# L-sealer shrink wrapping machine

## Who needs it
Small packing rooms that wrap books, boxes and food trays in shrink film. One operator puts the pack into centre-folded film. The machine seals and trims the film in an L, shrinks it with hot air and delivers the pack at the left.

## Work
- Seal legs at least 480 x 380 mm
- Packs up to 10 kg and 250 mm high; width plus height up to 380 mm
- Seal line adjustable to mid-height on packs 80 to 200 mm high
- 400 packs an hour
- Air adjustable up to 250 °C
- One finished pack, 450 mm long, can wait on the machine

## Operator
- Loading height 800 to 950 mm
- No more than 50 N by hand to close the sealer
- Moving parts guarded to ISO 13857
- Outside panels below 60 °C in a 25 °C room
- Film scraps can be cleared from the hot zone without undoing wiring

## Site
- Indoors, smooth floor, moved by hand between rooms
- No more than 2,250 mm long in use
- Passes an 800 mm doorway; parts that lift off without tools may be removed
- No more than 180 kg without film
- Single-phase 220 V on a 25 A fuse; no compressed air
- Film rolls 550 mm wide, up to 20 kg, on cores of 76 mm bore

## Business
- 300 machines a year
- Works cost up to 3,000 euros
- Special tooling up to 20,000 euros in all
- Processes and suppliers are open

# The design

**One closing instead of a tunnel**

The length limit decides the layout. A sealer feeding a separate tunnel needs about 250 mm for the film roll, 435 for loading, 575 for the sealer, 650 for a tunnel that holds a 450 mm pack between curtains, and 450 for the waiting pack. That is 2,360 mm, over the 2,250 allowed. So I shrink the pack where it is sealed, in a chamber under a clear hood. The order from the right is film cradle, loading table, chamber, roller rack.

The body is 1,100 x 625 mm. A bulkhead at x = 604 parts the oven on the left from the switchgear on the right, and the table slides over the switchgear. The body stands on two hollow columns and a folded base, which puts the table top at 879 mm. Four castors rated at 80 kg each carry it.

**Closing, holding and opening the hood**

There is no compressed air, so a hand closes the hood. Two 250 N electromagnets then hold it until a timer lets go. They pull 567 mm in front of the hinge: 500 N x 0.567 m = 283 N m. Pressing the hood's silicone sponge on the wire with 200 N, against the spring's surplus, takes at most 200 x 0.535 + 23.5 = 131 N m. The hinge axis lies level with the wire, so the sponge comes down on it almost vertically and doesn't drag the film.

The hood must rise by itself. Gas struts would put their seals beside the hot air. I run a torsion bar along the hinge axis instead, 7.5 mm in diameter between its hexagon heads. It gives 0.84 N m a degree. Wound 30° with the hood open and 58° with it shut, it gives 25 and 49 N m. I estimate the hood's own moment at 19.5 and 25.5 N m. Just before the sponge meets the wire, closing therefore takes (49 - 25.5) / 0.583 m = 40 N at the handle. Shear in the bar reaches 16 x 49,000 / (π x 7.5³) = 590 MPa, which calls for hardened spring steel. The surplus releases about 7 J on opening, and a shock absorber rated at 11.8 J takes it.

**A wire that seals and cuts**

A permanently hot blade would sit exposed beside the operator's hands. A pulsed wire is heated only while the hood is shut. Nichrome of 1.2 mm, a little over a metre long, has about 1 ohm. A 36 V tap gives 36 A and 1.3 kW, and the wire gains about 300 K in a second. In the longest pulse, 1.5 s, the 567 mm leg grows 567 x 14e-6 x 450 = 3.6 mm. Spring-loaded clamps with 5 mm of slide take that up. Ridged steatite segments back the wire, and at the corner it loops round a ceramic horn so that it can't lift.

The transformer tap carries 17.5 A steadily. At 400 pulses of 1.5 s an hour the effective current is 36 x √(600/3600) = 14.7 A.

**Heat ready before the pack arrives**

Two finned heaters of 1,400 W stand in a duct behind the belt. In a 2 s blast they supply only 5.6 kJ. Their 1.26 kg of steel gives another 12.6 kJ by cooling 20 K, so I keep them hot between packs. A flap on the duct holds the heat in; a striker on the hood tips it open and its weight shuts it. A solenoid would do the same, with a coil in the heat.

A 220 mm fan under the belt draws air down through the mesh and sends it up through the fins. Its motor hangs below the oven. The oven is ferritic stainless sheet with mineral wool under and behind it. The clear cover is 4 mm acrylic, which softens near 100 °C and which the blast must not soften. Its temperature under 250 °C blasts must be worked out and tested; if too high, the cover must be polycarbonate or glass.

**Belt height and the way out**

The wire stays at 880 mm, so the belt moves to bring the pack's middle level with it. Four linked screws would need 53 turns of 1.5 mm pitch for an 80 mm stroke. A pair of scissors with 260 mm links needs one M10 screw and 35 turns. At the lowest position the screw carries (19 + 10) kg x 10 x 240/100 = 700 N, and its thread holds by itself.

The belt is a bought wire mesh, 356 mm wide, so air passes through it. A 25 W gearmotor at 87 rpm drives it through nine-tooth sprockets at 166 mm/s. The 2.2 N m rating gives 121 N of pull, against about 40 N to drag a 10 kg pack along the brass guide rods. The roller rack hangs on the belt's girders, so it follows the belt's height. Its rails are S355, since people will lean on the far end.

**Film side**

The cradle slides 200 mm on two 16 mm rails to line up the film. Tapered holders centre the core, and needle wheels prick the film so that air escapes as it shrinks.

**What 300 a year pays for**

Press tools for the many sheet pieces would use up the tooling budget, so these are laser cut and folded; body, stand and control box are mainly 1.5 mm steel, welded and powder coated. This leaves wide holes where pieces must be set in line, such as at the table guides. The belt's shafts and the bushes are turned, and lift bars are sawn from bright flat bar. Tooling money goes into profile dies, the corner post's pressing tool and one injection mould, for the film core holder: 600 a year with six hollow ribs would be slow to machine. Belt, rollers, ball bushes, castors, motors, magnets and switchgear are bought.

**Order of assembly**

The welded body drops on to the columns. Cables along the chamber floor go in while it is empty, then insulation, fan box, fan and heaters. The conveyor is built on the bench and passed in through the outlet. Seal bars and wire follow, then the hood, and the torsion bar is wound with an eye bolt. Cradle, control box and a bench-wired switchgear plate come next; table, rear cover and rack are last.

**Check against the brief**

*Sealing and packs.* The seal legs are met at about 545 x 430 mm, and the shorter one takes 380 mm of width plus height. Pack height is met inside the shut chamber: 293 mm over the belt's front edge at its lowest, and more behind. It is missed for straight loading. With the hood open 28°, a pack 130 mm wide drawn off the table has only about 200 mm above the side wire, so a taller one must be tipped in; for a pack 220 mm wide the room falls to about 160 mm. Opening to 35° would clear them, the tallest by about 200 x tan 35°/tan 28° - 250 = 13 mm, to be confirmed in the model, but with the same bar and preload the closing force would reach 50 N, with nothing in hand. So the hood must open to 35° with the bar's preload cut from 30° to 25°: closing then takes (0.84 x 60 - 25.5) / 0.583 = 43 N, and the bar still lifts the open hood with 21 N m against less than 25.5 - (25.5 - 19.5) x 35/28 = 18. Shear in the bar rises to 610 MPa and the released energy to about 8 J, so bar and absorber must be proved at these figures, the bar in fatigue too. Mid-height sealing is met for packs of 72 to 232 mm. The operator must also let the outlet curtain down by hand for low belt settings.

*Output.* The belt drive has the pull for 10 kg. The rate is to be tested: of 9 s a pack, the belt takes 3.9 s to clear its length and seal and blast about 3 s, which leaves 2.1 s to load and close. If that is too short, the belt needs a faster gearmotor. Air temperature is to be tested at 250 °C, after a heat balance. The waiting pack is met, with 524 mm of rollers.

*Operator.* Loading height is met at 879 to 889 mm, and closing force by calculation at 40 N, or 43 N with the wider opening, until the sponge meets the wire. Beyond that, 50 N isn't shown: unaided, the push could reach 131/0.583 = 225 N. Whether the magnets then draw the hood home without a harder push must be worked out from their pull across the gap, and tested; if not, they must be stronger or the sponge softer. The fan meets ISO 13857, with 4 mm slots 5 mm above the blades; the belt's nips are to be assessed on the first machine, and any that can draw a finger in must be guarded. There is no separate emergency stop. The main switch cuts power to every load, and the hood then springs open. It must therefore be a type made for emergency switching, with a red handle on a yellow ground. Neither this switch nor the 35° opening is in the model below yet, and both hold up its release. Panel temperature is to be tested; a front or left wall that reaches 60 °C needs mineral wool too. Clearing scraps is met: once the rack and the crank's spindle are off, the conveyor unplugs and lifts out, and the oven wiring stays.

*Site.* Length is met at 2,025 mm, or about 2,100 with a full film roll, some 240 mm in diameter. The doorway is met at 720 mm, with table and cradle pushed home. My design mass is 135 kg, but adding up the pieces gives nearer 156; both are under 180, and it is to be weighed. Supply is met at about 20 A, with no compressed air. The film roll is met: the holders take cores up to about 575 mm long, and 20 kg puts at most 64 MPa in their shaft.

*Business.* Works cost and tooling are not costed, so neither 3,000 nor 20,000 euros is shown. Folded sheet, bought units and a single mould are meant to help both, but all pieces, dies and tools must be priced before release.

design.py (build123d, millimetres) builds the pieces and their assembly, and ends with product, the parts list, where each made piece names the folder of its shop programs. Its other words: bodies: what moves as one, the first standing still; joins: how the copies of a body hold; joints: a tree, each at 0 in the pose drawn; stops: copies that meet at the end of a range; loops: pins that close a linkage; couples: gears, screws, belts and cables; followers: pushed along until they touch; springs: their two ends; order: each copy with the way it comes from, and how far; show: about six seconds of the product at work; along: threaded on before the wire is fixed; bends: pressed aside as the other moves; carries: the load of its use; yearly: how many are made in a year; spec: the ratings, loads, sizes and flows of such a product; drives: what moves each axis; tools: tool points with their payload; harnesses: wires and cables with their ends, holds and runs, cut to length. Part 1 of 11:

FILE: design.py
"""Chamber L-sealer and shrink wrapper, seal 550 x 400, with discharge conveyor.

x runs from the body's left end, y from its front, z from the floor. The hood's sizes are given shut; it stands open.
"""

import math
from itertools import count

from build123d import *


X, Y, Z = Vector(1, 0, 0), Vector(0, 1, 0), Vector(0, 0, 1)
SIDES = (-1, 1)
LENGTH, DEPTH = 1100, 625

# Fasteners, by thread size
CLEAR = {3: 3.4, 4: 4.5, 5: 5.5, 6: 6.6, 8: 9, 10: 11}
PITCH = {3: 0.5, 4: 0.7, 5: 0.8, 6: 1, 8: 1.25, 10: 1.5, 12: 1.75}
FLATS = {4: 7, 5: 8, 6: 10, 8: 13, 10: 16, 12: 18, 14: 21, 16: 24, 24: 36}
CLINCH_HOLE, STANDOFF_HOLE, STANDOFF_L = {4: 5.4, 5: 6.4, 6: 8.7}, 7.1, 12
RELIEF = {5: (3.7, 1.6), 6: (4.4, 2), 8: (6, 2.5), 10: (7.7, 3.15), 20: (17.9, 3.15)}  # diameter and width of the groove that ends a turned thread
E_CLIP = {5: (11, 0.7), 6: (12, 0.7), 8: (16, 1)}  # diameter and thickness by the groove's diameter, DIN 6799
CENTRE_D = 3.5  # mouth of a centre hole of 60 degrees
RIVET_NUT_D, RIVET_NUT_HEAD, RIVET_NUT_L = 7, 9, 12
LUG_T, LUG_REACH = 0.8, 15  # ring lugs, DIN 46234
TOOTHED_T = {4: 0.5, 5: 0.6}  # toothed washers, DIN 6798

# Stand
STAND_T, BEAM_T = 1.5, 2
CASTOR_H, CASTOR_WHEEL_D, CASTOR_WHEEL_W, CASTOR_TRAIL = 107, 75, 30, 30
CASTOR_PLATE, CASTOR_HOLES, CASTOR_INSET = (92, 64, 3), (73, 45), (62, 55)
BASE_H = 45
BASE_TOP = CASTOR_H + BASE_H
BASE_CHANNEL_W, BASE_CHANNEL_L, BASE_CHANNEL_T = 112, 616, 2.5
BASE_RIB_W, BASE_RIB_H = 80, 35
COLUMN_W, COLUMN_D, COLUMN_H = 60, 200, 335
COLUMN_FOOT_T, COLUMN_BOLT_SPAN, SPACER_D, SPACER_WALL = 10, 150, 25, 5
BODY_PIN_D, BODY_PIN_HOLE, BODY_PIN_L, BODY_PIN_HEAD, BODY_PIN_SOCKET, BODY_PIN_SPAN = 16, 16.5, COLUMN_W - BEAM_T, (22, 3), 24, 480
COLUMN_X = (COLUMN_W / 2, LENGTH - COLUMN_W / 2)
BODY_PINS = [(x, DEPTH / 2 + s * BODY_PIN_SPAN / 2) for x in COLUMN_X for s in SIDES]

# Body
BODY_T = FLOOR_T = 1.5
FLOOR, DECK = BASE_TOP + COLUMN_H + COLUMN_W, 850
UNDER_DECK, FLOOR_TOP = DECK - BODY_T, FLOOR + FLOOR_T
BODY_AT = (0, 0, FLOOR)
VENTS, VENT_X, VENT_PITCH, VENT_Z, VENT_L, VENT_W = 28, 53.5, 20, 810, 52, 4
OUTLET_Y, OUTLET_Z = (62, 470), 692
OUTLET_LIP, OUTLET_LIP_TOP = 6.5, 780  # the liner stands out to the air baffle
CHAMBER_X, CHAMBER_REAR = (56, 600), 539
BULKHEAD_X = 604
FLOOR_RIB, FLOOR_RIB_WALL, BEARER, BEARER_T = 20, 2, (30, 16), 2
RIB_TOP = FLOOR + FLOOR_T + FLOOR_RIB
FLOOR_HATCH, FLOOR_HATCHES, HATCH_COVER, HATCH_SCREW_SPAN = (180, 58), [(175, 41), (485, 41)], (210, 72), 196
HATCH_SCREWS = [(x + s * HATCH_SCREW_SPAN / 2, y) for x, y in FLOOR_HATCHES for s in SIDES]
STIFFENER, STIFFENER_T, STIFFENER_Z = (56, 20), 2, (551, 846)  # behind the film cradle's slide blocks
GUSSET, GUSSET_T, GUSSET_TOE, GUSSET_SNIPE = (75, 250), 3, 12, 5  # under the hood's left pivot
BAY_X, BAY_Z = (607, 1089), (570, 815)  # opening of the electrical bay
BAY_COVER_X, BAY_COVER_Z = (598, 1098), (551, 834)
BAY_CORNER, BAY_COVER_CORNER = (657, 603), (653, 597)  # the wall stays round the mains inlet
BAY_SCREWS = [(x, z) for z, first in ((560, 675), (825, 630)) for x in (first, 848, 1066)]
GROMMET_HOLE, CLAMP_HOLE, LEAD_HOLE = 25, 16, 10
FRONT_PASS, REAR_PASS = (20, 560), (590, 560)  # cables through the bulkhead
INLET_AT, INLET_D, INLET_BACK, INLET_TERMINAL_R = (632, 574), 24, 30, 5.5  # mains inlet in the rear wall of the electrical bay
SOCKET_AT, SOCKET_D, SOCKET_FLANGE, SOCKET_NOSE = (590, 570), 20, (28, 3), 10  # the belt motor's socket in the left end
SOCKET_BACK, PLUG_L, PLUG_THREAD, PLUG_POLES, PLUG_PIN_R = 14, 55, 23, 6, 5.5  # circular connector M23 x 1
EARTH_AT = (850, 560)  # earth stud in the floor
BLANKET_X, BLANKET_Z, BLANKET_T = (80, 570), (610, 830), 25  # on the rear wall
BAY_VENTS, BAY_COVER_T = 15, 1.2
DECK_HATCH_AT, DECK_HATCH, DECK_COVER, DECK_COVER_SPANS = (870, 338), (370, 220), (410, 244), (390, 120)  # under the loading table

# Fan box and heater box
MID_Y = 268  # middle of fan, belt and lift
TUB_T = 1
TUB_X, TUB_Y, TUB_Z, TUB_LIP = (57, 599), (63, 535), (590, 849), 13
TUB_AT = (TUB_X[0], TUB_Y[0], TUB_Z[0])
GUIDE_Z, GUIDE_T, AIR_INLET_D = 630, 1.2, 180
GRILLE_ROWS, GRILLE_SLOT, GRILLE_WEB, GRILLE_SPANS = 29, 4, 2, [(3.5, 41), (48, 86)]  # ISO 13857 for blades 5 under it
TUB_POST_D, TUB_POST_SOCKET, TUB_POST_X, TUB_POST_SPAN = 16, 20, (150, 520), 340  # they stand on the floor ribs
TUB_POSTS = [(x, MID_Y + s * TUB_POST_SPAN / 2) for x in TUB_POST_X for s in SIDES]
FAN_X, FAN_Z, FAN_D, FAN_H, FAN_T, FAN_BLADES = 330, 610, 220, 28, 1.5, 6
FAN_DISC_D, FAN_BLADE_ROOT, FAN_HALVING, FAN_SLOT = 130, 45, 55, FAN_T + 0.1  # disc and blades are slotted into each other
FAN_SHAFT_D, FAN_SLEEVE_D, FAN_SLEEVE_H, FAN_COLLAR_D, FAN_COLLAR_T, FAN_SET_Z = 12, 26, 15, 34, 3, 8.5
FAN_MOTOR_D, FAN_MOTOR_Z = 115, (459, RIB_TOP)
FAN_MOTOR_COWL, FAN_MOTOR_RIBS, FAN_MOTOR_BOX = 36, 24, 16
FAN_GLAND_AT, FAN_GLAND_D = (30, 63), 12  # where its cable leaves the terminal box, from the shaft
FAN_FLANGE_D, FAN_FLANGE_T, FAN_BOLT_CIRCLE, FAN_MOTOR_HOLE, FAN_SHAFT_HOLE = 160, 8, 140, 166, 18
FAN_BOLT_SPAN, BEARER_L = FAN_BOLT_CIRCLE / math.sqrt(2), TUB_POST_SPAN + FLOOR_RIB
BEARER_X = [FAN_X + s * FAN_BOLT_SPAN / 2 for s in SIDES]
DUCT_X, DUCT_Y, DUCT_TOP = (78, TUB_X[1] - TUB_T), (478, TUB_Y[1] - TUB_T), 903
DUCT_MID = sum(DUCT_X) / 2
STRAP_W, STRAP_Z, STRAP_SPAN = 18, (640, 891), 328
DUCT_BACK_Z, DUCT_KNEE_Z, DUCT_THROAT_Y = 835, 861, 503.5
BOARD_L, BOARD_H, BOARD_T, BOARD_Z, BOARD_SCREW_SPANS, LINER_T = 508, 200, 6, 730, (420, 170), 0.4
BOARD_SCREWS = [(DUCT_MID + i * BOARD_SCREW_SPANS[0] / 2, BOARD_Z + k * BOARD_SCREW_SPANS[1] / 2) for i in SIDES for k in SIDES]
HEATER_Y, HEATER_Z, HEATER_D, HEATER_LEGS, HEATER_L = 506, 720, 10, 35, 449
HEATER_HOLES = [(0, k * HEATER_LEGS) for k in (-1.5, -0.5, 0.5, 1.5)]
HEATER_STUD, HEATER_REST_X, HEATER_REST_FOOT, HEATER_REST_HORN = (16, 26), 176, 18, 3
FINS, FIN_PITCH, FIN_FIRST, FIN_W, FIN_H, FIN_T = 34, 12, 20, 32, 62, 0.6
HEATER_BUSH_D, HEATER_BUSH_PITCH, HEATER_BUSH_X, HEATER_COLLAR = 14, 1.5, (-12, 11), (20, 3)
HEATER_PLATE, HEATER_SCREW_SPAN, CUT_OUT_AT, HEATER_EARTH_AT = (50, 175, 2), 158, (-14, HEATER_LEGS), (14, -HEATER_LEGS)
HEATER_SCREWS = [(HEATER_Y, HEATER_Z + s * HEATER_SCREW_SPAN / 2) for s in SIDES]
FLAP_Y, FLAP_Z, FLAP_ROD_D, FLAP_NOSE, FLAP_TAIL, FLAP_LIP = 512, 895, 6, 35.5, 19, 10
FLAP_WEIGHT, FLAP_TAB_R, FLAP_CLIP = (110, 3, 8), 7, 5
FLAP_OPEN, FLAP_HEEL = 45, (FLAP_Y - DUCT_Y[1] + FLAP_Z - DUCT_KNEE_Z) / math.sqrt(2)  # from the rod to the sloping back

# Lower seal
SEAL_Z, SEAL_X, SEAL_Y = 880, 615, 50  # top of the wire, and its corner
WIRE_D, WIRE_BEND, WIRE_HOLE, WIRE_LOOP, LOOP_BEND = 1.2, 4, 2, 9, 2.5
WIRE_END = (-2, 9, 18)  # its tip and its two kinks, from a clamp support's face
SEAL_BASE_W, SEAL_BASE_H, SEAL_BASE_FLOOR, SEAL_SET_Z = 20, 26, 4, 22.5
SEAL_FRONT_FROM, SEAL_SIDE_FROM = 69, 68
CERAMICS, CERAMIC_PITCH, CERAMIC_GAP = (9, 7), 59, 0.5  # short lengths stay straight in the kiln
SEAL_FRONT_L, SEAL_SIDE_L = (number * CERAMIC_PITCH for number in CERAMICS)
SEAL_SCREW_END, SEAL_BASE_SLOT = 30, 7.6
CERAMIC, CERAMIC_Z = 10, 19.5
CERAMIC_GROOVE, CERAMIC_CREST, CERAMIC_SHOULDER = 1.6, 3.6, 7
CLAMP_L, CLAMP_H, CLAMP_AXIS, CLAMP_REAR_Y = 48, 29.5, 20, 502
CLAMP_FRONT, CLAMP_REAR = (-42, 11.5, -30), (-11.5, 23, 16)  # the two sides and the screws' line, from the wire
CLAMP_SCREWS, CLAMP_SINK_D, CLAMP_SINK = (-36, -12), 8, 4.5
CORE_D, CORE_NOSE, CORE_TAIL, CORE_SET, CORE_STUD, CORE_SOCKET, CORE_HEAD, CORE_SLOT = 10, 8, 14, 4, 8, 12, 4, (1.6, 2)
WIRE_SPRING_D, WIRE_SPRING_WIRE, WIRE_SPRING_L, WIRE_SPRING_FREE, WIRE_SPRING_SEAT = 13.5, 1.2, 18, 28, 22
SPRING_POCKET_D, LUG_WINDOW_D, LUG_WINDOW_X, GROMMET_RECESS = 15, 14, 13.5, (20, 2.5)
PAD_X, PAD_Y, PAD_H, PAD_SCREWS = (601, 640), (38, 66), 15, [(632, 45), (632, 59)]
POST_AT, POST_H = (SEAL_X, SEAL_Y), SEAL_Z - WIRE_D - DECK - PAD_H
POST_W, POST_Y, POST_SLOT, POST_SCREWS = 24, (-6, 16), 3, [(s * 6, 10) for s in SIDES]  # from the wire's corner
POST_SINK_D, POST_FLOOR, POST_SOCKET = 6.2, 8.5, 11
CLAMP_HOLES = [(CLAMP_L - LUG_WINDOW_X, SEAL_Y), (SEAL_X, CLAMP_REAR_Y + LUG_WINDOW_X)]
SILL_X, SILL_Y, SILL_H = (52, 603), (541, 562, 582), 29.5
SILL_SCREWS = [(x, 573) for x in (90, 327.5, 565)]
SIDE_SILL_X, SIDE_SILL_Y = (30, 50, 70), (OUTLET_Y[1] + 0.5, SILL_Y[0] - 0.5)
SIDE_SILL_SCREWS = [(39, y) for y in (485, 526)]
SWITCH_AT, SWITCH_THREAD, SWITCH_TOP, SWITCH_PRESS = (650, 522), 12, 872, 0.8
SWITCH_PITCH, SHROUD_H, SHROUD_SOCKET, SHROUD_BORE = 1, 25, 17, 9
SWITCH_DROP, SWITCH_POLES = 27, [(0, y) for y in (-23, -5.5, 12)]  # common, open and shut

# Hood
HOOD_OPEN, HINGE_Y, HINGE_Z = 28, 585, SEAL_Z
HOOD_X, HOOD_Y = (50, 625), (40, 562)
HOOD_L, HOOD_D, HOOD_MID = HOOD_X[1] - HOOD_X[0], HOOD_Y[1] - HOOD_Y[0], sum(HOOD_X) / 2
FRAME_Z, FRAME_W, FRAME_H, FRAME_WALL, FRAME_SCREW_END = 901, 20, 30, 2, 55
RUBBER_W, RUBBER_SEAT, RUBBER_CHANNEL_H, RUBBER_CHANNEL_WEB, TAPE_T = 16, 5, 14, 1.5, 0.2
RUBBER_BARB, WIRE_SINK = 0.6, 1.5
RUBBER_H = FRAME_Z - RUBBER_SEAT - TAPE_T - SEAL_Z + WIRE_SINK
COVER_T, COVER_INSET, COVER_CHANNEL_H, COVER_CHANNEL_WEB, COVER_SCREW_LINE = 4, 3.5, 12, 2, 15
COVER_PLAY, COVER_CHANNEL_WALL = 2.3, 1.2  # the hot cover grows 1 a side more than its frame
COVER_D = HOOD_D - 2 * COVER_INSET
COVER_KNEES = [(COVER_D, 151, 34), (157, 161, 20), (0, 115, 8)]  # back from the front, height and inner radius of each bend
HANDLE_Y, HANDLE_Z, HANDLE_D, HANDLE_L, HANDLE_BRACKET_T, HANDLE_BRACKET_W = 2, 929, 22, 372, 6, 24
GRIP_D, GRIP_L = 30, 245
HANDLE_SOCKET, ARMATURE_PAD_D = 20, 30
MAGNET_D, MAGNET_H, MAGNET_SINK, MAGNET_Y, MAGNET_SPAN = 40, 32, 6, 18, 507
MAGNET_LEADS, MAGNET_SLEEVE_D, MAGNET_SLEEVE_L = [(s * 6, 12) for s in SIDES], 5, 8
MAGNETS = [(HOOD_MID + s * MAGNET_SPAN / 2, MAGNET_Y) for s in SIDES]
ARMATURE_T, ARMATURE_PAD_T, ARMATURE_BRACKET_T, ARMATURE_SCREW_SPAN, ARMATURE_SCREW_Z = 6, 4, 3, 22, 918
ARMATURE_PAD_SQUEEZED, ARMATURE_SLEEVE_D, ARMATURE_SLEEVE_HEAD, ARMATURE_SETTING = 3.5, 10, (16, 3.5), 1.5
ARMATURE_BRACKET_Z = DECK + MAGNET_H + ARMATURE_T + ARMATURE_PAD_SQUEEZED
STRIKER_W, STRIKER_SCREW_Z = 20, (910, 922)
FLAP_STRIKER_T, FLAP_STRIKER_Z, FLAP_STRIKER_REACH = 2, (895, 938), 18
SWITCH_STRIKER_T, SWITCH_STRIKER_Z = 3, (893, 928)
CURTAIN_T, CURTAIN_L, CURTAIN_SCREW_Z, CURTAIN_SCREWS = 1, 396, 910, (-170, 0, 170)
CURTAIN_BOTTOM, CURTAIN_X, CURTAIN_STRIP = 797, (6, 62), (2, 16)
CURTAIN_DROP = 35  # its slots let it down on to the lowest belt
HINGE_T, HINGE_R, JOURNAL_D, HOLLOW_THREAD, HOLLOW_PITCH, HOLLOW_HEAD = 6, 15, 18, 20, 1.5, 6
HOLLOW_FLATS, HOLLOW_BORE, HOLLOW_WASHER_T = 30, 14, 3
SUPPORT_T, SUPPORT_GAP, SUPPORT_Y, SUPPORT_H, SUPPORT_FOOT = 5, 1, (553, 622), 55, 33
SUPPORT_BOLT_OUT, SUPPORT_BOLT_Y = 24, (565, 610)
HOLLOW_SHOULDER = HOLLOW_WASHER_T + SUPPORT_T + SUPPORT_GAP - 0.2
SUPPORT_X = [HOOD_MID + s * (HOOD_L / 2 + SUPPORT_GAP) for s in SIDES]
SUPPORT_BOLTS = [(x + s * SUPPORT_BOLT_OUT, y) for x, s in zip(SUPPORT_X, SIDES) for y in SUPPORT_BOLT_Y]
BAR_AF, BAR_SOCKET, BAR_X, BAR_GUARD_D, BAR_GUARD_WALL = 12, 12.1, (17, 602), 22, 1.5
BAR_D, BAR_HEADS, BAR_TAPER, BAR_BLEND = 7.5, (38, 19), 12, 20  # the long head bears in the left hollow screw
BAR_L = BAR_X[1] - BAR_X[0]
BAR_WIND = 30  # degrees with the hood open: one point of the arm's socket
BAR_BITE = 2  # degrees that each socket stands round against the wound bar's corners
ANCHOR_X, ANCHOR_T, STOP_Y, STOP_Z = 585, 15, 648, 868
STOP_AT = (ANCHOR_X + ANCHOR_T / 2, STOP_Y)
HINGE_ROOT_H, ANCHOR_GAP, ANCHOR_WINDOW_R = 24, 0.5, 1.5  # the anchor's tongue goes through the rear tube
HINGE_ROOT_Z = [FRAME_Z + (FRAME_H + s * HINGE_ROOT_H) / 2 - HINGE_Z for s in SIDES]
ANCHOR_WINDOW, ANCHOR_WINDOW_AT = (ANCHOR_T + 2 * ANCHOR_GAP, HINGE_ROOT_H + 2 * ANCHOR_GAP), HOOD_MID - STOP_AT[0]
STOP_W, STOP_T, STOP_ENDS, STOP_HOLES = 52, 8, (-57, 19), [(s * 14, -45) for s in SIDES]
STOP_SCREWS = [(STOP_AT[0] + u, STOP_AT[1] + v) for u, v in STOP_HOLES]
ABSORBER_D, ABSORBER_PITCH, ABSORBER_L, ABSORBER_ROD_D, ABSORBER_STROKE, ABSORBER_NUT = 20, 1.5, 37.5, 10, 7, (6, 27)
HINGE_PAD_X, HINGE_PAD_T, HINGE_PAD_SCREWS = (571, 662), 8, SUPPORT_BOLTS[2:] + STOP_SCREWS  # under the deck
ARM_X, ARM_T, ARM_L, ARM_HUB, EYE_X, EYE_W, EYE_D, EYE_PIN_D = 19, 15, 60, 14, 39, 9, 18, 8
EYE_BOLT_L, EYE_BOLT_THREAD = 160, 140  # long enough to take its nut with the bar slack
ADJUSTER_GRIP, ADJUSTER_CLIP = EYE_X + EYE_W / 2 + 0.1 - ARM_X, 6
ADJUSTER_T, ADJUSTER_H, ADJUSTER_Z, ADJUSTER_BOLT_SPAN, ADJUSTER_BOLT_UP = 4, 59, 785, 34, 22
ADJUSTER_BOLTS = [(EYE_X + s * ADJUSTER_BOLT_SPAN / 2, ADJUSTER_Z + ADJUSTER_BOLT_UP) for s in SIDES]

# Conveyor
CONVEYOR_W, GIRDER_T, GIRDER_X, GIRDER_Z = 392, 3, (-132, 594), (743, 807)
INSIDE = CONVEYOR_W / 2 - GIRDER_T  # from the middle to a girder's inner face
BELT_PITCH, BELT_WIRES, BELT_WIRE_D, BELT_W, BELT_STRANDS, STRAND_PITCH, TEETH = 12.7, 112, 1.4, 356, 7, 58.5, 9
BELT_R = TEETH * BELT_PITCH / (2 * math.pi)
BELT_SPAN = (BELT_WIRES - TEETH) * BELT_PITCH / 2
DRIVE_X, SHAFT_Z = -86, 790
IDLER_X, BELT_TOP = DRIVE_X + BELT_SPAN, SHAFT_Z + BELT_R + BELT_WIRE_D / 2
WHEEL_D, WHEEL_W, WHEEL_FROM, WHEEL_SET, WHEEL_FLAT = 35, 28, 120, 14, (10, 1)
SPROCKET_W, TOOTH_TIP_D, TOOTH_W, TOOTH_GAP_L, SPIGOT_L = 52, 41, 6, 6.5, 4
TOOTH_GAP = [(22.5, -5.5), (17.3, -2.5, 2), (17.3, 2.5, 2), (22.5, 5.5)]
DRIVE_D, DRIVE_BAR_D, IDLER_D, IDLER_BAR_D, IDLER_JOURNAL, SHAFT_COVER_D, SHAFT_COVER_BORE = 20, 22, 16, 18, 12, WHEEL_D, 32
BEARING_BORE, BEARING_D, BEARING_W, BEARING_SHOULDER_D = 17, 26, 5, 23  # 6803, ISO 15
BEARING_SEAT, BEARING_HOUSING = BEARING_BORE + 0.01, BEARING_D - 0.01  # m5 and M7
BLOCK_T, BLOCK_R, BLOCK_TAIL, BLOCK_SCREWS = 10, BEARING_D / 2 + 3, 46, (24, 38)
DOWEL_D, DOWEL_L, DOWELS, TAIL_SOCKET = 5, 12, (14, 28), 12  # the idler blocks slide on dowels
TAKE_UP, TAKE_UP_BAR, TAKE_UP_Y, TAKE_UP_PLAY = (-4, 8), (8, 16), (-88, 88), 0.15
SHAFT_SHOULDER, SHAFT_END = INSIDE - BLOCK_T, INSIDE - 1
CROSS_BAR, CROSS_BAR_X, CROSS_BAR_SOCKET = (10, 20), (80, 490), 14
GUIDE_ROD, GUIDE_ROD_X, GUIDE_ROD_Y, GUIDE_SINK_D = (12, 5), (16, 545), (-150, -50, 50, 150), 9
GUIDE_ROD_TOP = SHAFT_Z + WHEEL_D / 2 - 0.1
CROSS_BAR_Z = GUIDE_ROD_TOP - GUIDE_ROD[1] - CROSS_BAR[1] / 2
GEARMOTOR, GEARMOTOR_L, GEARMOTOR_DROP, GEARMOTOR_CIRCLE, GEARHEAD_L = 80, 128, 15, 94, 50
GEARMOTOR_BOX, GEARMOTOR_GLAND = (50, 55, 68), (-42, 88, -69)  # its terminal box, and where the cable leaves it
GEARMOTOR_SHAFT_D, GEARMOTOR_SHAFT_L, GEARMOTOR_SOCKET, GEARMOTOR_SET, GEARMOTOR_EARTH_DEPTH = 10, 32, 25, 176, 7
GEARMOTOR_BOLTS = [(i * GEARMOTOR_CIRCLE / math.sqrt(8), k * GEARMOTOR_CIRCLE / math.sqrt(8) - GEARMOTOR_DROP) for i in SIDES for k in SIDES]
MOTOR_PLATE_T, MOTOR_PLATE_SCREWS, MOTOR_PLATE_EARTH, HEAD_ROOM_D = 6, [(58, -33), (58, 3)], (58, -48), 11
BAFFLE_T, BAFFLE_X, BAFFLE_Z, BAFFLE_DROP = 1.2, -OUTLET_LIP - 1.5, 757, 107
PAN_X, PAN_W, PAN_TOP = -114, 372, 767.5  # the air baffle's flange under the return run
BED_X, BED_NOTCH = DRIVE_X + 10, (5, TOOTH_W + 3)  # the upper baffle's flange stops 1.5 short of drum and teeth
UPPER_BAFFLE_AT, UPPER_BAFFLE_H, UPPER_BAFFLE_SCREWS = (14, 788), 25, (13, 27)
CROSS_BARS = [(x, CROSS_BAR_Z) for x in CROSS_BAR_X] + [(BAFFLE_X + CROSS_BAR[1] / 2, BAFFLE_Z)]

# Belt lift
LIFT_X, LIFT_Z, LIFT_H, LIFT_DOWN, LIFT_UP = 200, 648, 145, 45, 35
LINK_L, LINK_W, LINK_T, LINK_PIN_D, LINK_CLIP, LINK_GAP, LINK_PLAY = 260, 25, 4, 10, 8, 2, 0.2
SPAN_LOW, SPAN, SPAN_HIGH = (math.sqrt(LINK_L**2 - h**2) for h in (LIFT_H - LIFT_DOWN, LIFT_H, LIFT_H + LIFT_UP))
LINK_ANGLE = math.degrees(math.asin(LIFT_H / LINK_L))
SLEEVE_D, SLEEVE_BORE, SLEEVE_JOURNAL, SLEEVE_L, SLOT_PLAY, SLOT_BUSH_HEAD = 16, 6.1, 5.5, 11.5, 0.5, 2
LIFT_RAIL_X, LIFT_RAIL_H, LIFT_RAIL_FOOT, KEYHOLE_D, KEYHOLE_L = (130, 555), 31, 42, 22, 18
RAIL_STUD_L, RAIL_STUD_NECK, RAIL_STUD_FLATS, RAIL_STUD_HEAD = 14, (12, GIRDER_T + 0.3), 18, 5
LIFT_BAR, LIFT_BAR_SOCKET, LIFT_NUT, LIFT_NUT_SPAN = (30, 25), 20, (20, 50, 20), 34
LIFT_THREAD, LIFT_SCREW_X, LIFT_THREAD_L = 10, (115, 480), 86
LIFT_SCREW_L, LIFT_SOCKET_D, LIFT_BAR_HOLE = LIFT_SCREW_X[1] - LIFT_SCREW_X[0], LIFT_THREAD + 0.1, LIFT_THREAD + 0.2
SPINDLE_D, SPINDLE_JOURNAL, SPINDLE_X, THRUST_T, COLLAR_L, CROSS_PIN_D = 20, 12, (-46, 6.3, 139), 2, 12, 4
THRUST_BEARING, THRUST_RING_T, THRUST_BALL = (24, 9), 2.7, 4.8  # 51100, ISO 104
BEARING_X, LIFT_SEAT_L = LIFT_X - LIFT_BAR[0] / 2 - THRUST_BEARING[1], LIFT_X - LIFT_BAR[0] / 2 - LIFT_SCREW_X[0]
COLLAR_X = (BEARING_X - COLLAR_L, LIFT_X + LIFT_BAR[0] / 2 + THRUST_T + 0.1)
FORK_W, FORK_L, DRIVE_PIN_X = 5, 10, SPINDLE_X[2] - 6
SCREW_PIN_X = [DRIVE_PIN_X, *[x + COLLAR_L / 2 for x in COLLAR_X]]
WALL_BUSH_D, WALL_BUSH_T, WALL_BUSH_SPAN = 22, 4, 38
CRANK_X, CRANK_T, CRANK_R = -40, 10, 40  # fingers keep 25 from the air baffle and from its lowered flange, ISO 13854
CRANK_GRIP_D, CRANK_GRIP_L, GRIP_NECK, GRIP_AXLE, CRANK_STUD = 16, 54.5, (10, 5.5), (7, 42), 11  # DIN 98

# Outfeed rack
RACK_AT, RACK_L, RACK_FALL = (GIRDER_X[0], MID_Y, 791), 526, 1.5
RACK_RAIL_T, RACK_RAIL_H, RACK_LEG, RACK_HALF = 5, 28, 56, INSIDE - 0.5
RACK_PIN_D, RACK_PINS, RACK_FLARE, RACK_KNEE, RACK_TAIL_X = 10, [(-116, 752), (-46, 764)], 12, (-104, 770), -38
RACK_ROCK, RACK_LIFT = 3, 4.5  # degrees that its far end rises on the outer pins, and when lifted off them
ROLLERS, ROLLER_PITCH, ROLLER_D, ROLLER_AXLE_D = 13, 41, 32, 6
ROLLER_RUNS = [k * ROLLER_PITCH - 7 for k in range(ROLLERS)]  # the first stands 4 from the belt, too near to draw a finger in
RACK_TIE_D, RACK_TIE_SOCKET, RACK_TIES = 8, 14, [(-9, -25), (ROLLER_RUNS[ROLLERS // 2] + ROLLER_PITCH / 2, -7)]
END_BOARD_T, END_BOARD_H, END_BOARD_SCREWS = 2, 43, (13, 26)

# Loading table
TABLE_T, TABLE_X, TABLE_FRONT, TABLE_REAR, TABLE_Z, TABLE_RISE = 2, (662, 1097), -25, 462, (823, 879), 1
TABLE_NOSE = [(TABLE_X[1], 420, 10), (985, 555, 20), (975, TABLE_REAR, 10)]  # it opens the fold of the film
TABLE_AT = (TABLE_X[0], TABLE_FRONT, TABLE_Z[1])
TABLE_BAR_D, TABLE_BAR_X, TABLE_BAR_Z, TABLE_BAR_SOCKET, TABLE_TRAVEL = 16, (720, 1040), 834, 20, 200
TABLE_LEAD, TABLE_LEAD_ANGLE, TABLE_LEAD_BLEND = 2.5, 20, 2  # lead-in for the O-ring, ISO 3601-2
TABLE_GUIDE_D, TABLE_GUIDE_WALL, TABLE_GUIDE_END, TABLE_BUSH_D, TABLE_BUSH_L = 25, 3, 195, 20, 25
TABLE_POST, TABLE_RIB, TABLE_RIB_WALL, TABLE_RIB_L = (25, 10, 47), (20, 15), 1.5, 420
TABLE_RING_CORD, TABLE_RING_ROOM, TABLE_BUSH_BORE, TABLE_BUSH_GROOVE = 2.4, 3.2, TABLE_BAR_D + 0.3, (18.6, 4.2)
GUIDE_HANGER_DROP, GUIDE_HANGER_FLANGE = 25, 18
GUIDE_FLANGE_W, GUIDE_FLANGE_Z, GUIDE_FLANGE_T, GUIDE_SCREW_HOLE = 62, (-19, 7), 5, 7  # the wide holes let each guide find its bar
GUIDE_SCREWS = [(s * 24, 0) for s in SIDES]
TABLE_ROOT, TABLE_BAR_END = TABLE_FRONT + TABLE_T + TABLE_POST[1], TABLE_GUIDE_END + TABLE_T + TABLE_TRAVEL

# Film cradle; places are from the cheek's lower left corner
CRADLE_AT, CRADLE_T, CRADLE_L, CRADLE_H, CRADLE_BACK = (1120, 0, 620), 2, 690, 255, 30
CHEEK_T, CHEEK_FLANGE, CHEEK_RELIEF = 2.5, 28, 3.5
CHEEK = [(0, 0), (135, 0), (229, 63), (229, 126), (176, 126), (176, 172), (104, CRADLE_H), (0, CRADLE_H)]
HAND_HOLE_AT, HAND_HOLE = (67, 128), (102, 30)
PERFORATOR_Y, PERFORATOR_D, PERFORATOR_W, PERFORATOR_LEAN = (380, 490), 36, 21, math.radians(31)
PIN_SHAFT, PERFORATOR_SPAN = (79, 243), PERFORATOR_D + 0.1
GROOVE_SHAFT = (PIN_SHAFT[0] - PERFORATOR_SPAN * math.sin(PERFORATOR_LEAN), PIN_SHAFT[1] - PERFORATOR_SPAN * math.cos(PERFORATOR_LEAN))
FILM_SHAFT_D, FILM_SOCKET, FILM_SHAFTS = 12, 18, [PIN_SHAFT, GROOVE_SHAFT, (48, 244), (89, 207)]
NEEDLES, NEEDLE_D, NEEDLE_HOLE, NEEDLE_L, NEEDLE_POINT, NEEDLE_ROOT, PIN_GROOVE = 8, 1, 1.1, 12, 3.5, 10, (26, 2)
ROLL_AT, ROLL_SHAFT_D = (202, 111), 20
ROLL_SHAFT_WALL = 2.5
SADDLE, SADDLE_BOLTS = (54, 14, 36), [(-18, 0), (18, 0)]
HOLDER_Y, HOLDER_RIBS, HOLDER_RIB_T, HOLDER_CONE, HOLDER_RIM = (112, 560), 6, 10, (88, 56, 36), 10
HOLDER_HUB_D, HOLDER_BORE, HOLDER_COLLAR, HOLDER_LOCK, HOLDER_BOSS_D, HOLDER_BOSS_X = 25.5, 20.5, 20, 11, 12, 20
HOLDER_WALL, HOLDER_SKIN, HOLDER_VALLEY, HOLDER_FILLET, HOLDER_DRAFT, INSERT_D, INSERT_L = 2.5, 2.2, 7, 0.8, 0.6, 7, 8
KNOB_STUD = 30
RAIL_D, RAIL_X, RAIL_Z, RAIL_Y, CRADLE_TRAVEL = 16, 1119, (655, 790), (43, 647), 200
RAIL_POST_W, RAIL_POST_T, RAIL_SOCKET = 22, 8, 24
SLIDE_BLOCK, SLIDE_BORE, SLIDE_SCREW_SPANS = (38.5, 44, 50), RAIL_D + 0.04, (34, 36)  # ball bush unit SC16UU
SLIDE_Y = (RAIL_Y[0] + SLIDE_BLOCK[1] / 2, RAIL_Y[1] - CRADLE_TRAVEL - SLIDE_BLOCK[1] / 2)
SLIDE_HOLES = [(i * SLIDE_SCREW_SPANS[0] / 2, k * SLIDE_SCREW_SPANS[1] / 2) for i in SIDES for k in SIDES]
SLIDE_SCREWS = [(y + u, z + v) for y in SLIDE_Y for z in RAIL_Z for u, v in SLIDE_HOLES]
LOCK_Y, LOCK_BLOCK, LOCK_BORE, LOCK_FACE, LOCK_LEAN, LOCK_STUD, LOCK_SOCKET = 160, (35, 20, 20), RAIL_D + 0.5, 22, 20, 60, 14
LOCK_SCREWS, CRADLE_LIP = (-13, 13), 12  # the back's lower flange is short, to pass the lock knob
LOCK_WAY = -Z.rotate(Axis.Y, -LOCK_LEAN)

# Control box; places on its face are x and the way up the slope
BOX_X, BOX_FRONT, BOX_THROAT, BOX_NOSE, FACE_H, FACE_TILT = (695, 1090), 535, 888, (472, 923), 152, 25
BOX_BROW = (BOX_NOSE[0] + FACE_H * math.sin(math.radians(FACE_TILT)), BOX_NOSE[1] + FACE_H * math.cos(math.radians(FACE_TILT)))
BOX_REAR, BOX_TOP, BOX_LIP = DEPTH - BODY_T, BOX_BROW[1], 20
BOX_AT = (BOX_X[0], DEPTH, DECK)
BOX_FEET = [(x, y) for x in (720, 1065) for y in (560, 600)]
BOX_SCREWS = [(x, z) for x in (740, 1045) for z in (DECK + 11, BOX_TOP - 11)]
BOX_GROMMET, SENSOR_PASS, BOX_EARTH_AT, BOX_FLANGE = (890, 590), (824, 606), (960, 597), 15
FACE = Pos(0, *BOX_NOSE) * Rot(90 - FACE_TILT, 0, 0)
PANEL_X, PANEL_UP, PANEL_T = (712, 1073), (18, 134), 1
METER, METER_CUTOUT = 48, 45  # IEC 61554
METER_DEPTH, METER_PINS = 65, [(u, v) for u in (-14, 14) for v in (-13.5, -4.5, 4.5, 13.5)]
SWITCH_DEPTH, SWITCH_PINS, PIN_POCKET = 50, [(u, v) for u in (-12, 12) for v in (-12, 12)], 3
METER_X, METER_PITCH, METER_UP = 838, 66, 85
METERS = [(METER_X + k * METER_PITCH, METER_UP) for k in range(4)]
MAIN_SWITCH_AT, MAIN_SWITCH_HOLE, LAMP_AT, LAMP_HOLE = (751, METER_UP), 22.5, (791, 107), 16.2  # IEC 60947-5-1

# Switchgear plate; places are from GEAR_AT
GEAR_AT, GEAR_T, GEAR_X, GEAR_Y = (860, 190, FLOOR + FLOOR_T + STANDOFF_L), 2, (-200, 200), (-150, 310)
GEAR_FOOT_INSET, GEAR_FOOT_PITCH = 12, 175  # the last feet stand clear of the column's beam
GEAR_FEET = [(GEAR_X[0] + GEAR_FOOT_INSET + i * GEAR_FOOT_PITCH, y - k * GEAR_FOOT_INSET) for i in range(3) for y, k in zip(GEAR_Y, SIDES)]
SEAL_TRANSFORMER_AT, SEAL_TRANSFORMER, SEAL_TRANSFORMER_FEET = (-100, -85), (150, 50, 125), (122, 84)
SEAL_BLOCK, SEAL_BLOCK_Y, SEAL_BLOCK_TOP, SEAL_TERMINAL_X = (60, 26), 38, 132, (-20, 0, 20)  # its terminals for 0, 36 and 54 V
MAGNET_TRANSFORMER_AT, MAGNET_TRANSFORMER, MAGNET_TRANSFORMER_FEET = (50, -85), (66, 32, 55), (56, 52)
RECTIFIER_AT, RECTIFIER_TAB_SPAN, RECTIFIER_H = (130, -85), 18, 20
DIN_W, DIN_H, DIN_L, DIN_Y, DIN_SCREW_SPAN = 35, 7.5, 340, (75, 225), 320  # IEC 60715
WIRE_DUCT, WIRE_DUCT_Y, WIRE_DUCT_SLOT, DUCT_COVER_T, DUCT_COVER_SKIRT, DUCT_BARB = (25, 60), (0, 150, 297.5), (6, 15), 1.2, 6, 0.5
WIRE_DUCT_WALL, WIRE_DUCT_FLOOR, WIRE_DUCT_SCREW_SPAN = 1.5, 2, 280
CROSS_DUCT_AT, CROSS_DUCT_L, CROSS_DUCT_SCREW_SPAN = (-184, WIRE_DUCT_Y[2] / 2), WIRE_DUCT_Y[2] + WIRE_DUCT[0], 200
BREAKER_PITCH, BUSBAR_Z, BUSBAR_PIN, BUSBAR_BODY, BUSBAR_WALL = 18, 21, (4, 8, 1.5), (70, 9, 4), 1.2  # modules of DIN 43880
EARTH_BLOCK_X, CONTACTOR_X, RELAY_X, TERMINAL_X = -145, (-95, -45, 5, 55), (105, 145), 35
BREAKER_X = [-90 - k * BREAKER_PITCH for k in range(4)]
TERMINAL_PITCH, TERMINAL_Z, TERMINAL_D, TERMINAL_DEPTH = 10, 30, 7, 5  # each terminal faces a slot of a duct
# Width, length, height of the shoulders, height and number of ways of the units on the rails
CONTACTOR, RELAY, BREAKER = (45, 76, 58, 80, 4), (39, 72, 40, 80, 4), (17.5, 80, 44, 66, 1)
TERMINALS, EARTH_BLOCK = (202, 50, 40, 44, 20), (42, 50, 40, 44, 4)

# Cable ways. They leave free the room in which the heaters are drawn out.
BAY_LEFT, BAY_RIGHT, BAY_REAR = BULKHEAD_X + BODY_T, LENGTH - BODY_T, DEPTH - BODY_T
CONDUIT_D, CONDUIT_WALL, CONDUIT_X = 14, 1, (400, BAY_LEFT + 2)
CONDUIT_AT, CONDUIT_BUSH = (MID_Y + FAN_GLAND_AT[1], FLOOR_TOP + CONDUIT_D / 2), (10, 8, 2)  # the bush's bore, spigot and head
TIE_BAR_D, TIE_BAR_AT, TIES = 5, (581, 915), [(800, 12), (850, 12.5), (940, 6.5), (1000, 6)]  # x of each tie, and the loom's thickness there
FRONT_RUN_Y, BAY_RUN_X, SEAL_RUN_Y, SEAL_RUN_Z = 10, 637, GEAR_AT[1] + SEAL_TRANSFORMER_AT[1] + SEAL_BLOCK_Y, (725, 750, 824)
HEATER_DROP_Y, SWITCH_RUN_Z, SENSOR_RUN_Y, LOOM_DROP_Y, LOOM_RUN_Z = 440, 798, 580, 467, 822
# Heights at which the cables from outside lie in the ducts, over the plate's own wires
MAINS_LEVEL, LOOM_LEVEL, SWITCH_LEVEL = (GEAR_AT[2] + z for z in (18, 34, 45))
BELT_LEVEL, FAN_LEVEL, HEATER_LEVEL, MAGNET_LEVEL = (GEAR_AT[2] + z for z in (29, 37, 45, 40))
CLIP_W, CLIP_T, CLIP_REACH, CLIP_STUD_L, CLIP_NUT_H = 10, 1.2, 11, 10, 4.2  # the tab leaves room for a socket wrench beside the loop
TIE_MOUNT, TIE_MOUNT_T, TIE_MOUNT_SPAN = (28, 8, 3.5), 1, 10
SENSOR_D, MAGNET_PAIR_D, MAGNET_LOOM_D, LEAD_D, CABLE_D, FRONT_LOOM_D, PANEL_LOOM_D = 3, 3, 4, 6, 7, 8, 17  # thicknesses of the cables and looms
# Each hold: the cable's thickness, the place on the sheet under it, the way out of the sheet, and the way of the cable
CLIPS = {  # cushioned clamps, in the hot chamber
    "front": [(FRONT_LOOM_D, (BODY_T, FRONT_PASS[0], 660), X, Z), *[(FRONT_LOOM_D, (x, FRONT_RUN_Y, FLOOR_TOP), Z, -X) for x in (75, 275, 385)]],
    "magnet": [(MAGNET_PAIR_D, (BULKHEAD_X, FRONT_PASS[0], z), -X, -Z) for z in (770, 650)],
    "belt": [(CABLE_D, (x, REAR_PASS[0], FLOOR_TOP), Z, X) for x in (120, 260, 400, 540)],
}
TIE_POINTS = {  # ties on welded mounts, in the electrical bay
    "24 V": [*[(MAGNET_LOOM_D, (x, FRONT_PASS[0], FLOOR_TOP), Z, X) for x in (740, 885, 1030)], (MAGNET_LOOM_D, (1072, 110, FLOOR_TOP), Z, Y)],
    "riser": [(LEAD_D, (BAY_RUN_X, 70, FLOOR_TOP), Z, Y), (LEAD_D, (BAY_LEFT, SEAL_RUN_Y, 655), X, Z)],
    "seal": [(LEAD_D, (BAY_LEFT, y, SEAL_RUN_Z[k]), X, -Y) for y, k in ((390, 2), (280, 2), (180, 1))],
    "fan": [(CABLE_D, (BAY_RUN_X, 290, FLOOR_TOP), Z, Y)],
    "heater": [(LEAD_D, (BAY_LEFT, HEATER_DROP_Y, 655), X, Z), *[(LEAD_D, (BAY_LEFT, y, HEATER_LEVEL), X, Y) for y in (380, 260)]],
    "switch": [(CABLE_D, (BAY_LEFT, 390, SWITCH_RUN_Z), X, Y), (CABLE_D, (BAY_LEFT, GEAR_AT[1] + WIRE_DUCT_Y[1], 680), X, Z)],
    "sensor": [(SENSOR_D, (BAY_LEFT, SENSOR_RUN_Y, 790), X, Z), (SENSOR_D, (745, SENSOR_RUN_Y, UNDER_DECK), -Z, X)],
    "loom": [(PANEL_LOOM_D, (995, BAY_REAR, LOOM_RUN_Z), -Y, -X), (PANEL_LOOM_D, (BAY_RIGHT, 540, LOOM_RUN_Z), -X, Y),
        *[(PANEL_LOOM_D, (BAY_RIGHT, LOOM_DROP_Y, z), -X, -Z) for z in (750, 660)]],
}

# Sketches


def outline(*corners):
    """A closed outline through corners (u, v), or (u, v, radius) where it is rounded."""
    points = [Vector(*corner[:2]) for corner in corners]
    edges, ends = [], []
    for k, corner in enumerate(corners):
        here, radius = points[k], sum(corner[2:])
        back, on = (points[k - 1] - here).normalized(), (points[(k + 1) % len(points)] - here).normalized()
        half = math.radians(back.get_angle(on)) / 2
        ends.append([here + way * radius / math.tan(half) for way in (back, on)])
        if radius:
            crown = here + (back + on).normalized() * radius * (1 / math.sin(half) - 1)
            edges.append(Edge.make_three_point_arc(ends[k][0], crown, ends[k][1]))
    edges += [Edge.make_line(a[1], b[0]) for a, b in zip(ends, ends[1:] + ends[:1]) if (b[0] - a[1]).length > 1e-6]
    face = Face(Wire(edges))
    return face if face.normal_at().Z > 0 else -face


def folded(t, *corners):
    """The section of sheet that lies to the left of a line of corners. Bends have an inner radius of t, or the corner's third number."""
    points = [Vector(*corner[:2]) for corner in corners]
    lefts = [Z.cross(b - a).normalized() for a, b in zip(points, points[1:])]
    near, far = [], []
    for corner, here, before, after in zip(corners, points, lefts[:1] + lefts, lefts + lefts[-1:]):
        across = here + (before + after) * t / (1 + before.dot(after))
        inner, turn = sum(corner[2:]) or t, before.cross(after).Z
        radii = (0, 0) if abs(turn) < 1e-9 else (inner + t, inner) if turn > 0 else (inner, inner + t)
        near.append((here.X, here.Y, radii[0]))
        far.append((across.X, across.Y, radii[1]))
    return outline(*near, *reversed(far))


def panel(u0, u1, v0, v1, radius=0):
    """A rectangle between limits."""
    return outline((u0, v0, radius), (u1, v0, radius), (u1, v1, radius), (u0, v1, radius))


def centred(width, height, radius=0):
    return panel(-width / 2, width / 2, -height / 2, height / 2, radius)


def symmetric(*side):
    """An outline from the corners of its right half."""
    return outline(*side, *[(-u, v) for u, v in reversed(side)])


def slot(start, end, width):
    """A round-ended slot between two centres."""
    run = Vector(*end) - Vector(*start)
    along = Pos(*start) * Rot(0, 0, math.degrees(math.atan2(run.Y, run.X)))
    return along * panel(-width / 2, run.length + width / 2, -width / 2, width / 2, width / 2)


def polar(radius, degrees):
    return radius * math.cos(math.radians(degrees)), radius * math.sin(math.radians(degrees))


def hexagon(flats):
    return outline(*[polar(flats / math.sqrt(3), 60 * k) for k in range(6)])


def grid(u_span, v_span):
    """The four corners of a centred hole pattern."""
    return [(i * u_span / 2, k * v_span / 2) for i in SIDES for k in SIDES]


# Features, added to the part being built. Seen along X a sketch is in (y, z), along Y in (x, z), along Z in (x, y).


def datum(origin):
    """Takes features in the machine's coordinates to a piece whose own origin lies there."""
    return Locations(-Vector(origin))


def prism(sketch, axis, start, end, mode=Mode.ADD):
    plane = Plane.YZ if axis == X else Plane.XZ if axis == Y else Plane.XY
    low, high = sorted((start, end))
    add(extrude(Pos(axis * low) * plane.location * sketch, high - low, dir=axis, mode=Mode.PRIVATE), mode=mode)


def cut(sketch, axis, start, end):
    prism(sketch, axis, start, end, Mode.SUBTRACT)


def block(x0, x1, y0, y1, z0, z1, mode=Mode.ADD):
    prism(panel(x0, x1, y0, y1), Z, z0, z1, mode)


def rounds(d, axis, start, end, centres=((0, 0),), mode=Mode.ADD):
    with BuildSketch() as circles:
        with Locations(*centres):
            Circle(d / 2)
    prism(circles.sketch, axis, start, end, mode)


def holes(d, axis, start, end, centres=((0, 0),)):
    rounds(d, axis, start, end, centres, Mode.SUBTRACT)


def revolved(*corners, mode=Mode.ADD):
    """A half section of corners (radius, z), turned about Z."""
    add(revolve(Plane.XZ * outline(*corners), Axis.Z, mode=Mode.PRIVATE), mode=mode)


def turned(start, *steps, bore=0, lead=0, mouth=0):
    """A stepped round along Z from start; each step is (diameter, the z at which it ends). lead chamfers both ends, and mouth the bore's."""
    profile, z, r = [], start, bore / 2
    for d, end in steps:
        profile += [(d / 2, z), (d / 2, end)]
        z = end
    if lead:
        first, last = profile[0][0], profile[-1][0]
        profile = [(first - lead, start), (first, start + lead), *profile[1:-1], (last, z - lead), (last - lead, z)]
    revolved(*profile, *([(r + mouth, z), (r, z - mouth), (r, start + mouth), (r + mouth, start)] if mouth else [(r, z), (r, start)]))


def groove(d, start, end):
    """Turns a round down to d between two places along Z."""
    revolved((d / 2, start), (d, start), (d, end), (d / 2, end), mode=Mode.SUBTRACT)


def clip_groove(d, seat, way):
    """The groove of an E-clip that stands on z = seat."""
    groove(d, seat, seat + way * (E_CLIP[d][1] + 0.05))


def threaded(d, tip, shoulder):
    """The chamfer at a male thread's tip, and the relief at its shoulder."""
    (root, wide), way = RELIEF[d], math.copysign(1, shoulder - tip)
    groove(root, shoulder - way * wide, shoulder)
    revolved((root / 2, tip), (root / 2 + 2, tip), (root / 2 + 2, tip + 2 * way), mode=Mode.SUBTRACT)


def tapped_end(d, face, floor):
    """A blind tapped hole along Z with a countersunk mouth."""
    way = math.copysign(0.3, floor - face)
    revolved((0, face), (d / 2 + 0.3, face), (d / 2, face + way), (d / 2, floor), (0, floor), mode=Mode.SUBTRACT)


def centre_hole(face, way):
    revolved((0, face), (CENTRE_D / 2, face), (0, face + way * CENTRE_D / 2 / math.tan(math.radians(30))), mode=Mode.SUBTRACT)


def drafted(sketch, start, end, angle, mode=Mode.ADD):
    """An extrusion along Z whose walls lean inward from start."""
    for face in sketch.faces():
        add(extrude(Pos(0, 0, start) * face, end - start, taper=angle, mode=Mode.PRIVATE), mode=mode)


def box_section(width, height, wall):
    return centred(width, height, wall + 1) - centred(width - 2 * wall, height - 2 * wall, 1)


def mitred(section, length):
    """A frame member along X with both ends cut at 45 degrees; its section's u runs inward from the frame's outer edge."""
    prism(section, X, -length / 2, length / 2)
    prism(outline((-length / 2 - 5, -5), (length / 2 + 5, -5), (0, length / 2)), Z, -50, 50, Mode.INTERSECT)


def plain(sketch, axis, start, end):
    """A piece that is one extrusion: a cut plate or a sawn section."""
    with BuildPart() as p:
        prism(sketch, axis, start, end)
    return p.part


def tube(d, bore, length, lead=0, mouth=0):
    """A plain sleeve, ring or tube on z = 0."""
    with BuildPart() as p:
        turned(0, (d, length), bore=bore, lead=lead, mouth=mouth)
    return p.part


def tie_rod(d, length, thread, depth):
    """A round bar, centred on its origin and tapped at both ends."""
    with BuildPart() as p:
        turned(-length / 2, (d, length / 2), lead=0.3)
        for s in SIDES:
            holes(thread, Z, s * length / 2, s * (length / 2 - depth))
    return p.part


def mirrored(piece, plane):
    with BuildPart() as p:
        mirror(piece, about=plane)
    return p.part


# Stand


def make_base_plate():
    x, y, t = LENGTH / 2, DEPTH / 2, STAND_T
    relief = 2 * t + 0.5
    with BuildPart() as p:
        prism(folded(t, (y, -BASE_H), (y, 0), (-y, 0), (-y, -BASE_H)), X, relief - x, x - relief)
        prism(folded(t, (x, -BASE_H), (x, 0), (-x, 0), (-x, -BASE_H)), Y, relief - y, y - relief)
        for s in SIDES:  # the flanges run on and close the corners
            block(-x, x, s * y, s * (y - t), -BASE_H, -relief)
            block(s * x, s * (x - t), t + 0.2 - y, y - t - 0.2, -BASE_H, -relief)
        holes(CLEAR[10], Z, -t, 0, grid(LENGTH - COLUMN_W, COLUMN_BOLT_SPAN))
    return p.part


def make_base_channel():
    half, high, t = BASE_CHANNEL_W / 2, BASE_H - STAND_T, BASE_CHANNEL_T
    with BuildPart() as p:
        prism(folded(t, (-half, high), (-half, 0), (half, 0), (half, high)), Y, -BASE_CHANNEL_L / 2, BASE_CHANNEL_L / 2)
        holes(CLEAR[8], Z, 0, t, [(u, v + s * (DEPTH / 2 - CASTOR_INSET[1])) for s in SIDES for u, v in grid(*CASTOR_HOLES)])
        holes(CLEAR[10], Z, 0, t, [(CASTOR_INSET[0] - COLUMN_W / 2, s * COLUMN_BOLT_SPAN / 2) for s in SIDES])
    return p.part


def make_base_spacer():
    """It stands between channel and plate, so that a column's bolt draws on solid metal."""
    return tube(SPACER_D, SPACER_D - 2 * SPACER_WALL, BASE_H - STAND_T - BASE_CHANNEL_T)


def make_base_rib():
    half, reach = BASE_RIB_W / 2, LENGTH / 2 - CASTOR_INSET[0] - BASE_CHANNEL_W / 2
    return plain(folded(STAND_T, (-half, 0), (-half, -BASE_RIB_H), (half, -BASE_RIB_H), (half, 0)), X, -reach, reach)


def make_column_channel():
    x, y = COLUMN_W / 2, COLUMN_D / 2
    return plain(folded(STAND_T, (-x, -y), (x, -y), (x, y), (-x, y)), Z, 0, COLUMN_H)


def make_column_plate():
    return plain(panel(STAND_T - COLUMN_D / 2, COLUMN_D / 2 - STAND_T, 0, COLUMN_H), X, 0, STAND_T)


def make_column_foot():
    with BuildPart() as p:
        prism(centred(COLUMN_W - 2 * STAND_T, COLUMN_D - 2 * STAND_T, 5), Z, 0, COLUMN_FOOT_T)
        holes(10, Z, 0, COLUMN_FOOT_T, [(0, s * COLUMN_BOLT_SPAN / 2) for s in SIDES])
    return p.part


def make_column_beam():
    pins = [(0, s * BODY_PIN_SPAN / 2) for s in SIDES]
    with BuildPart() as p:
        prism(box_section(COLUMN_W, COLUMN_W, BEAM_T), Y, STAND_T - DEPTH / 2, DEPTH / 2 - STAND_T)
        holes(BODY_PIN_HOLE, Z, 0, COLUMN_W, pins)
        holes(CLEAR[8], Z, -COLUMN_W, 0, pins)
    return p.part


def make_beam_cap():
    return plain(centred(COLUMN_W, COLUMN_W, BEAM_T + 1), Z, 0, STAND_T)


def make_castor_plate():
    long, wide, t = CASTOR_PLATE
    with BuildPart() as p:
        prism(centred(long, wide, 8), Z, -t, 0)
        turned(-19, (20, -16.1), (12, -9), (56, -t))  # king pin and ball race
        holes(CLEAR[8], Z, -t, 0, grid(*CASTOR_HOLES))
    return p.part


def make_castor_fork():
    axle, gap = CASTOR_WHEEL_D / 2 - CASTOR_H, CASTOR_WHEEL_W / 2 + 2
    leg = outline((-23, -12), (-23, -28, 10), (CASTOR_TRAIL - 2, axle - 14, 12), (CASTOR_TRAIL + 13, axle - 14, 8), (CASTOR_TRAIL + 13, -22, 6),
        (23, -22), (23, -12))
    with BuildPart() as p:
        turned(-22, (62, -9.05))
        block(0, CASTOR_TRAIL + 5, -gap, gap, -24.5, -22)
        for s in SIDES:
            prism(leg, Y, s * gap, s * (gap + 2.5))
            prism(Pos(CASTOR_TRAIL, axle) * hexagon(13), Y, s * (gap + 2.5), s * (gap + 8))
        rounds(8, Y, -gap, gap, [(CASTOR_TRAIL, axle)])
        holes(12.1, Z, -22, -9)
        holes(30, Z, -22, -16)
    return p.part


def make_braked_fork():
    with BuildPart() as p:
        add(make_castor_fork())
        prism(folded(3, (28, -25), (72, -25), (82, -13), (100, -13)), Y, -13, 13)  # release lever
        prism(outline((32, -30), (56, -30), (62, -42, 3), (80, -42, 3), (80, -28, 6), (56, -26), (32, -23)), Y, -18, 18)  # brake pedal
    return p.part


def make_castor_wheel():
    r, half = CASTOR_WHEEL_D / 2, CASTOR_WHEEL_W / 2
    side = [(4.05, half + 1.9), (9, half + 1.9), (11, half - 5), (26, half - 5), (28, half), (r, half, 7)]
    with BuildPart() as p:
        revolved(*side, *[(c[0], -c[1], *c[2:]) for c in reversed(side)])
    return p.part
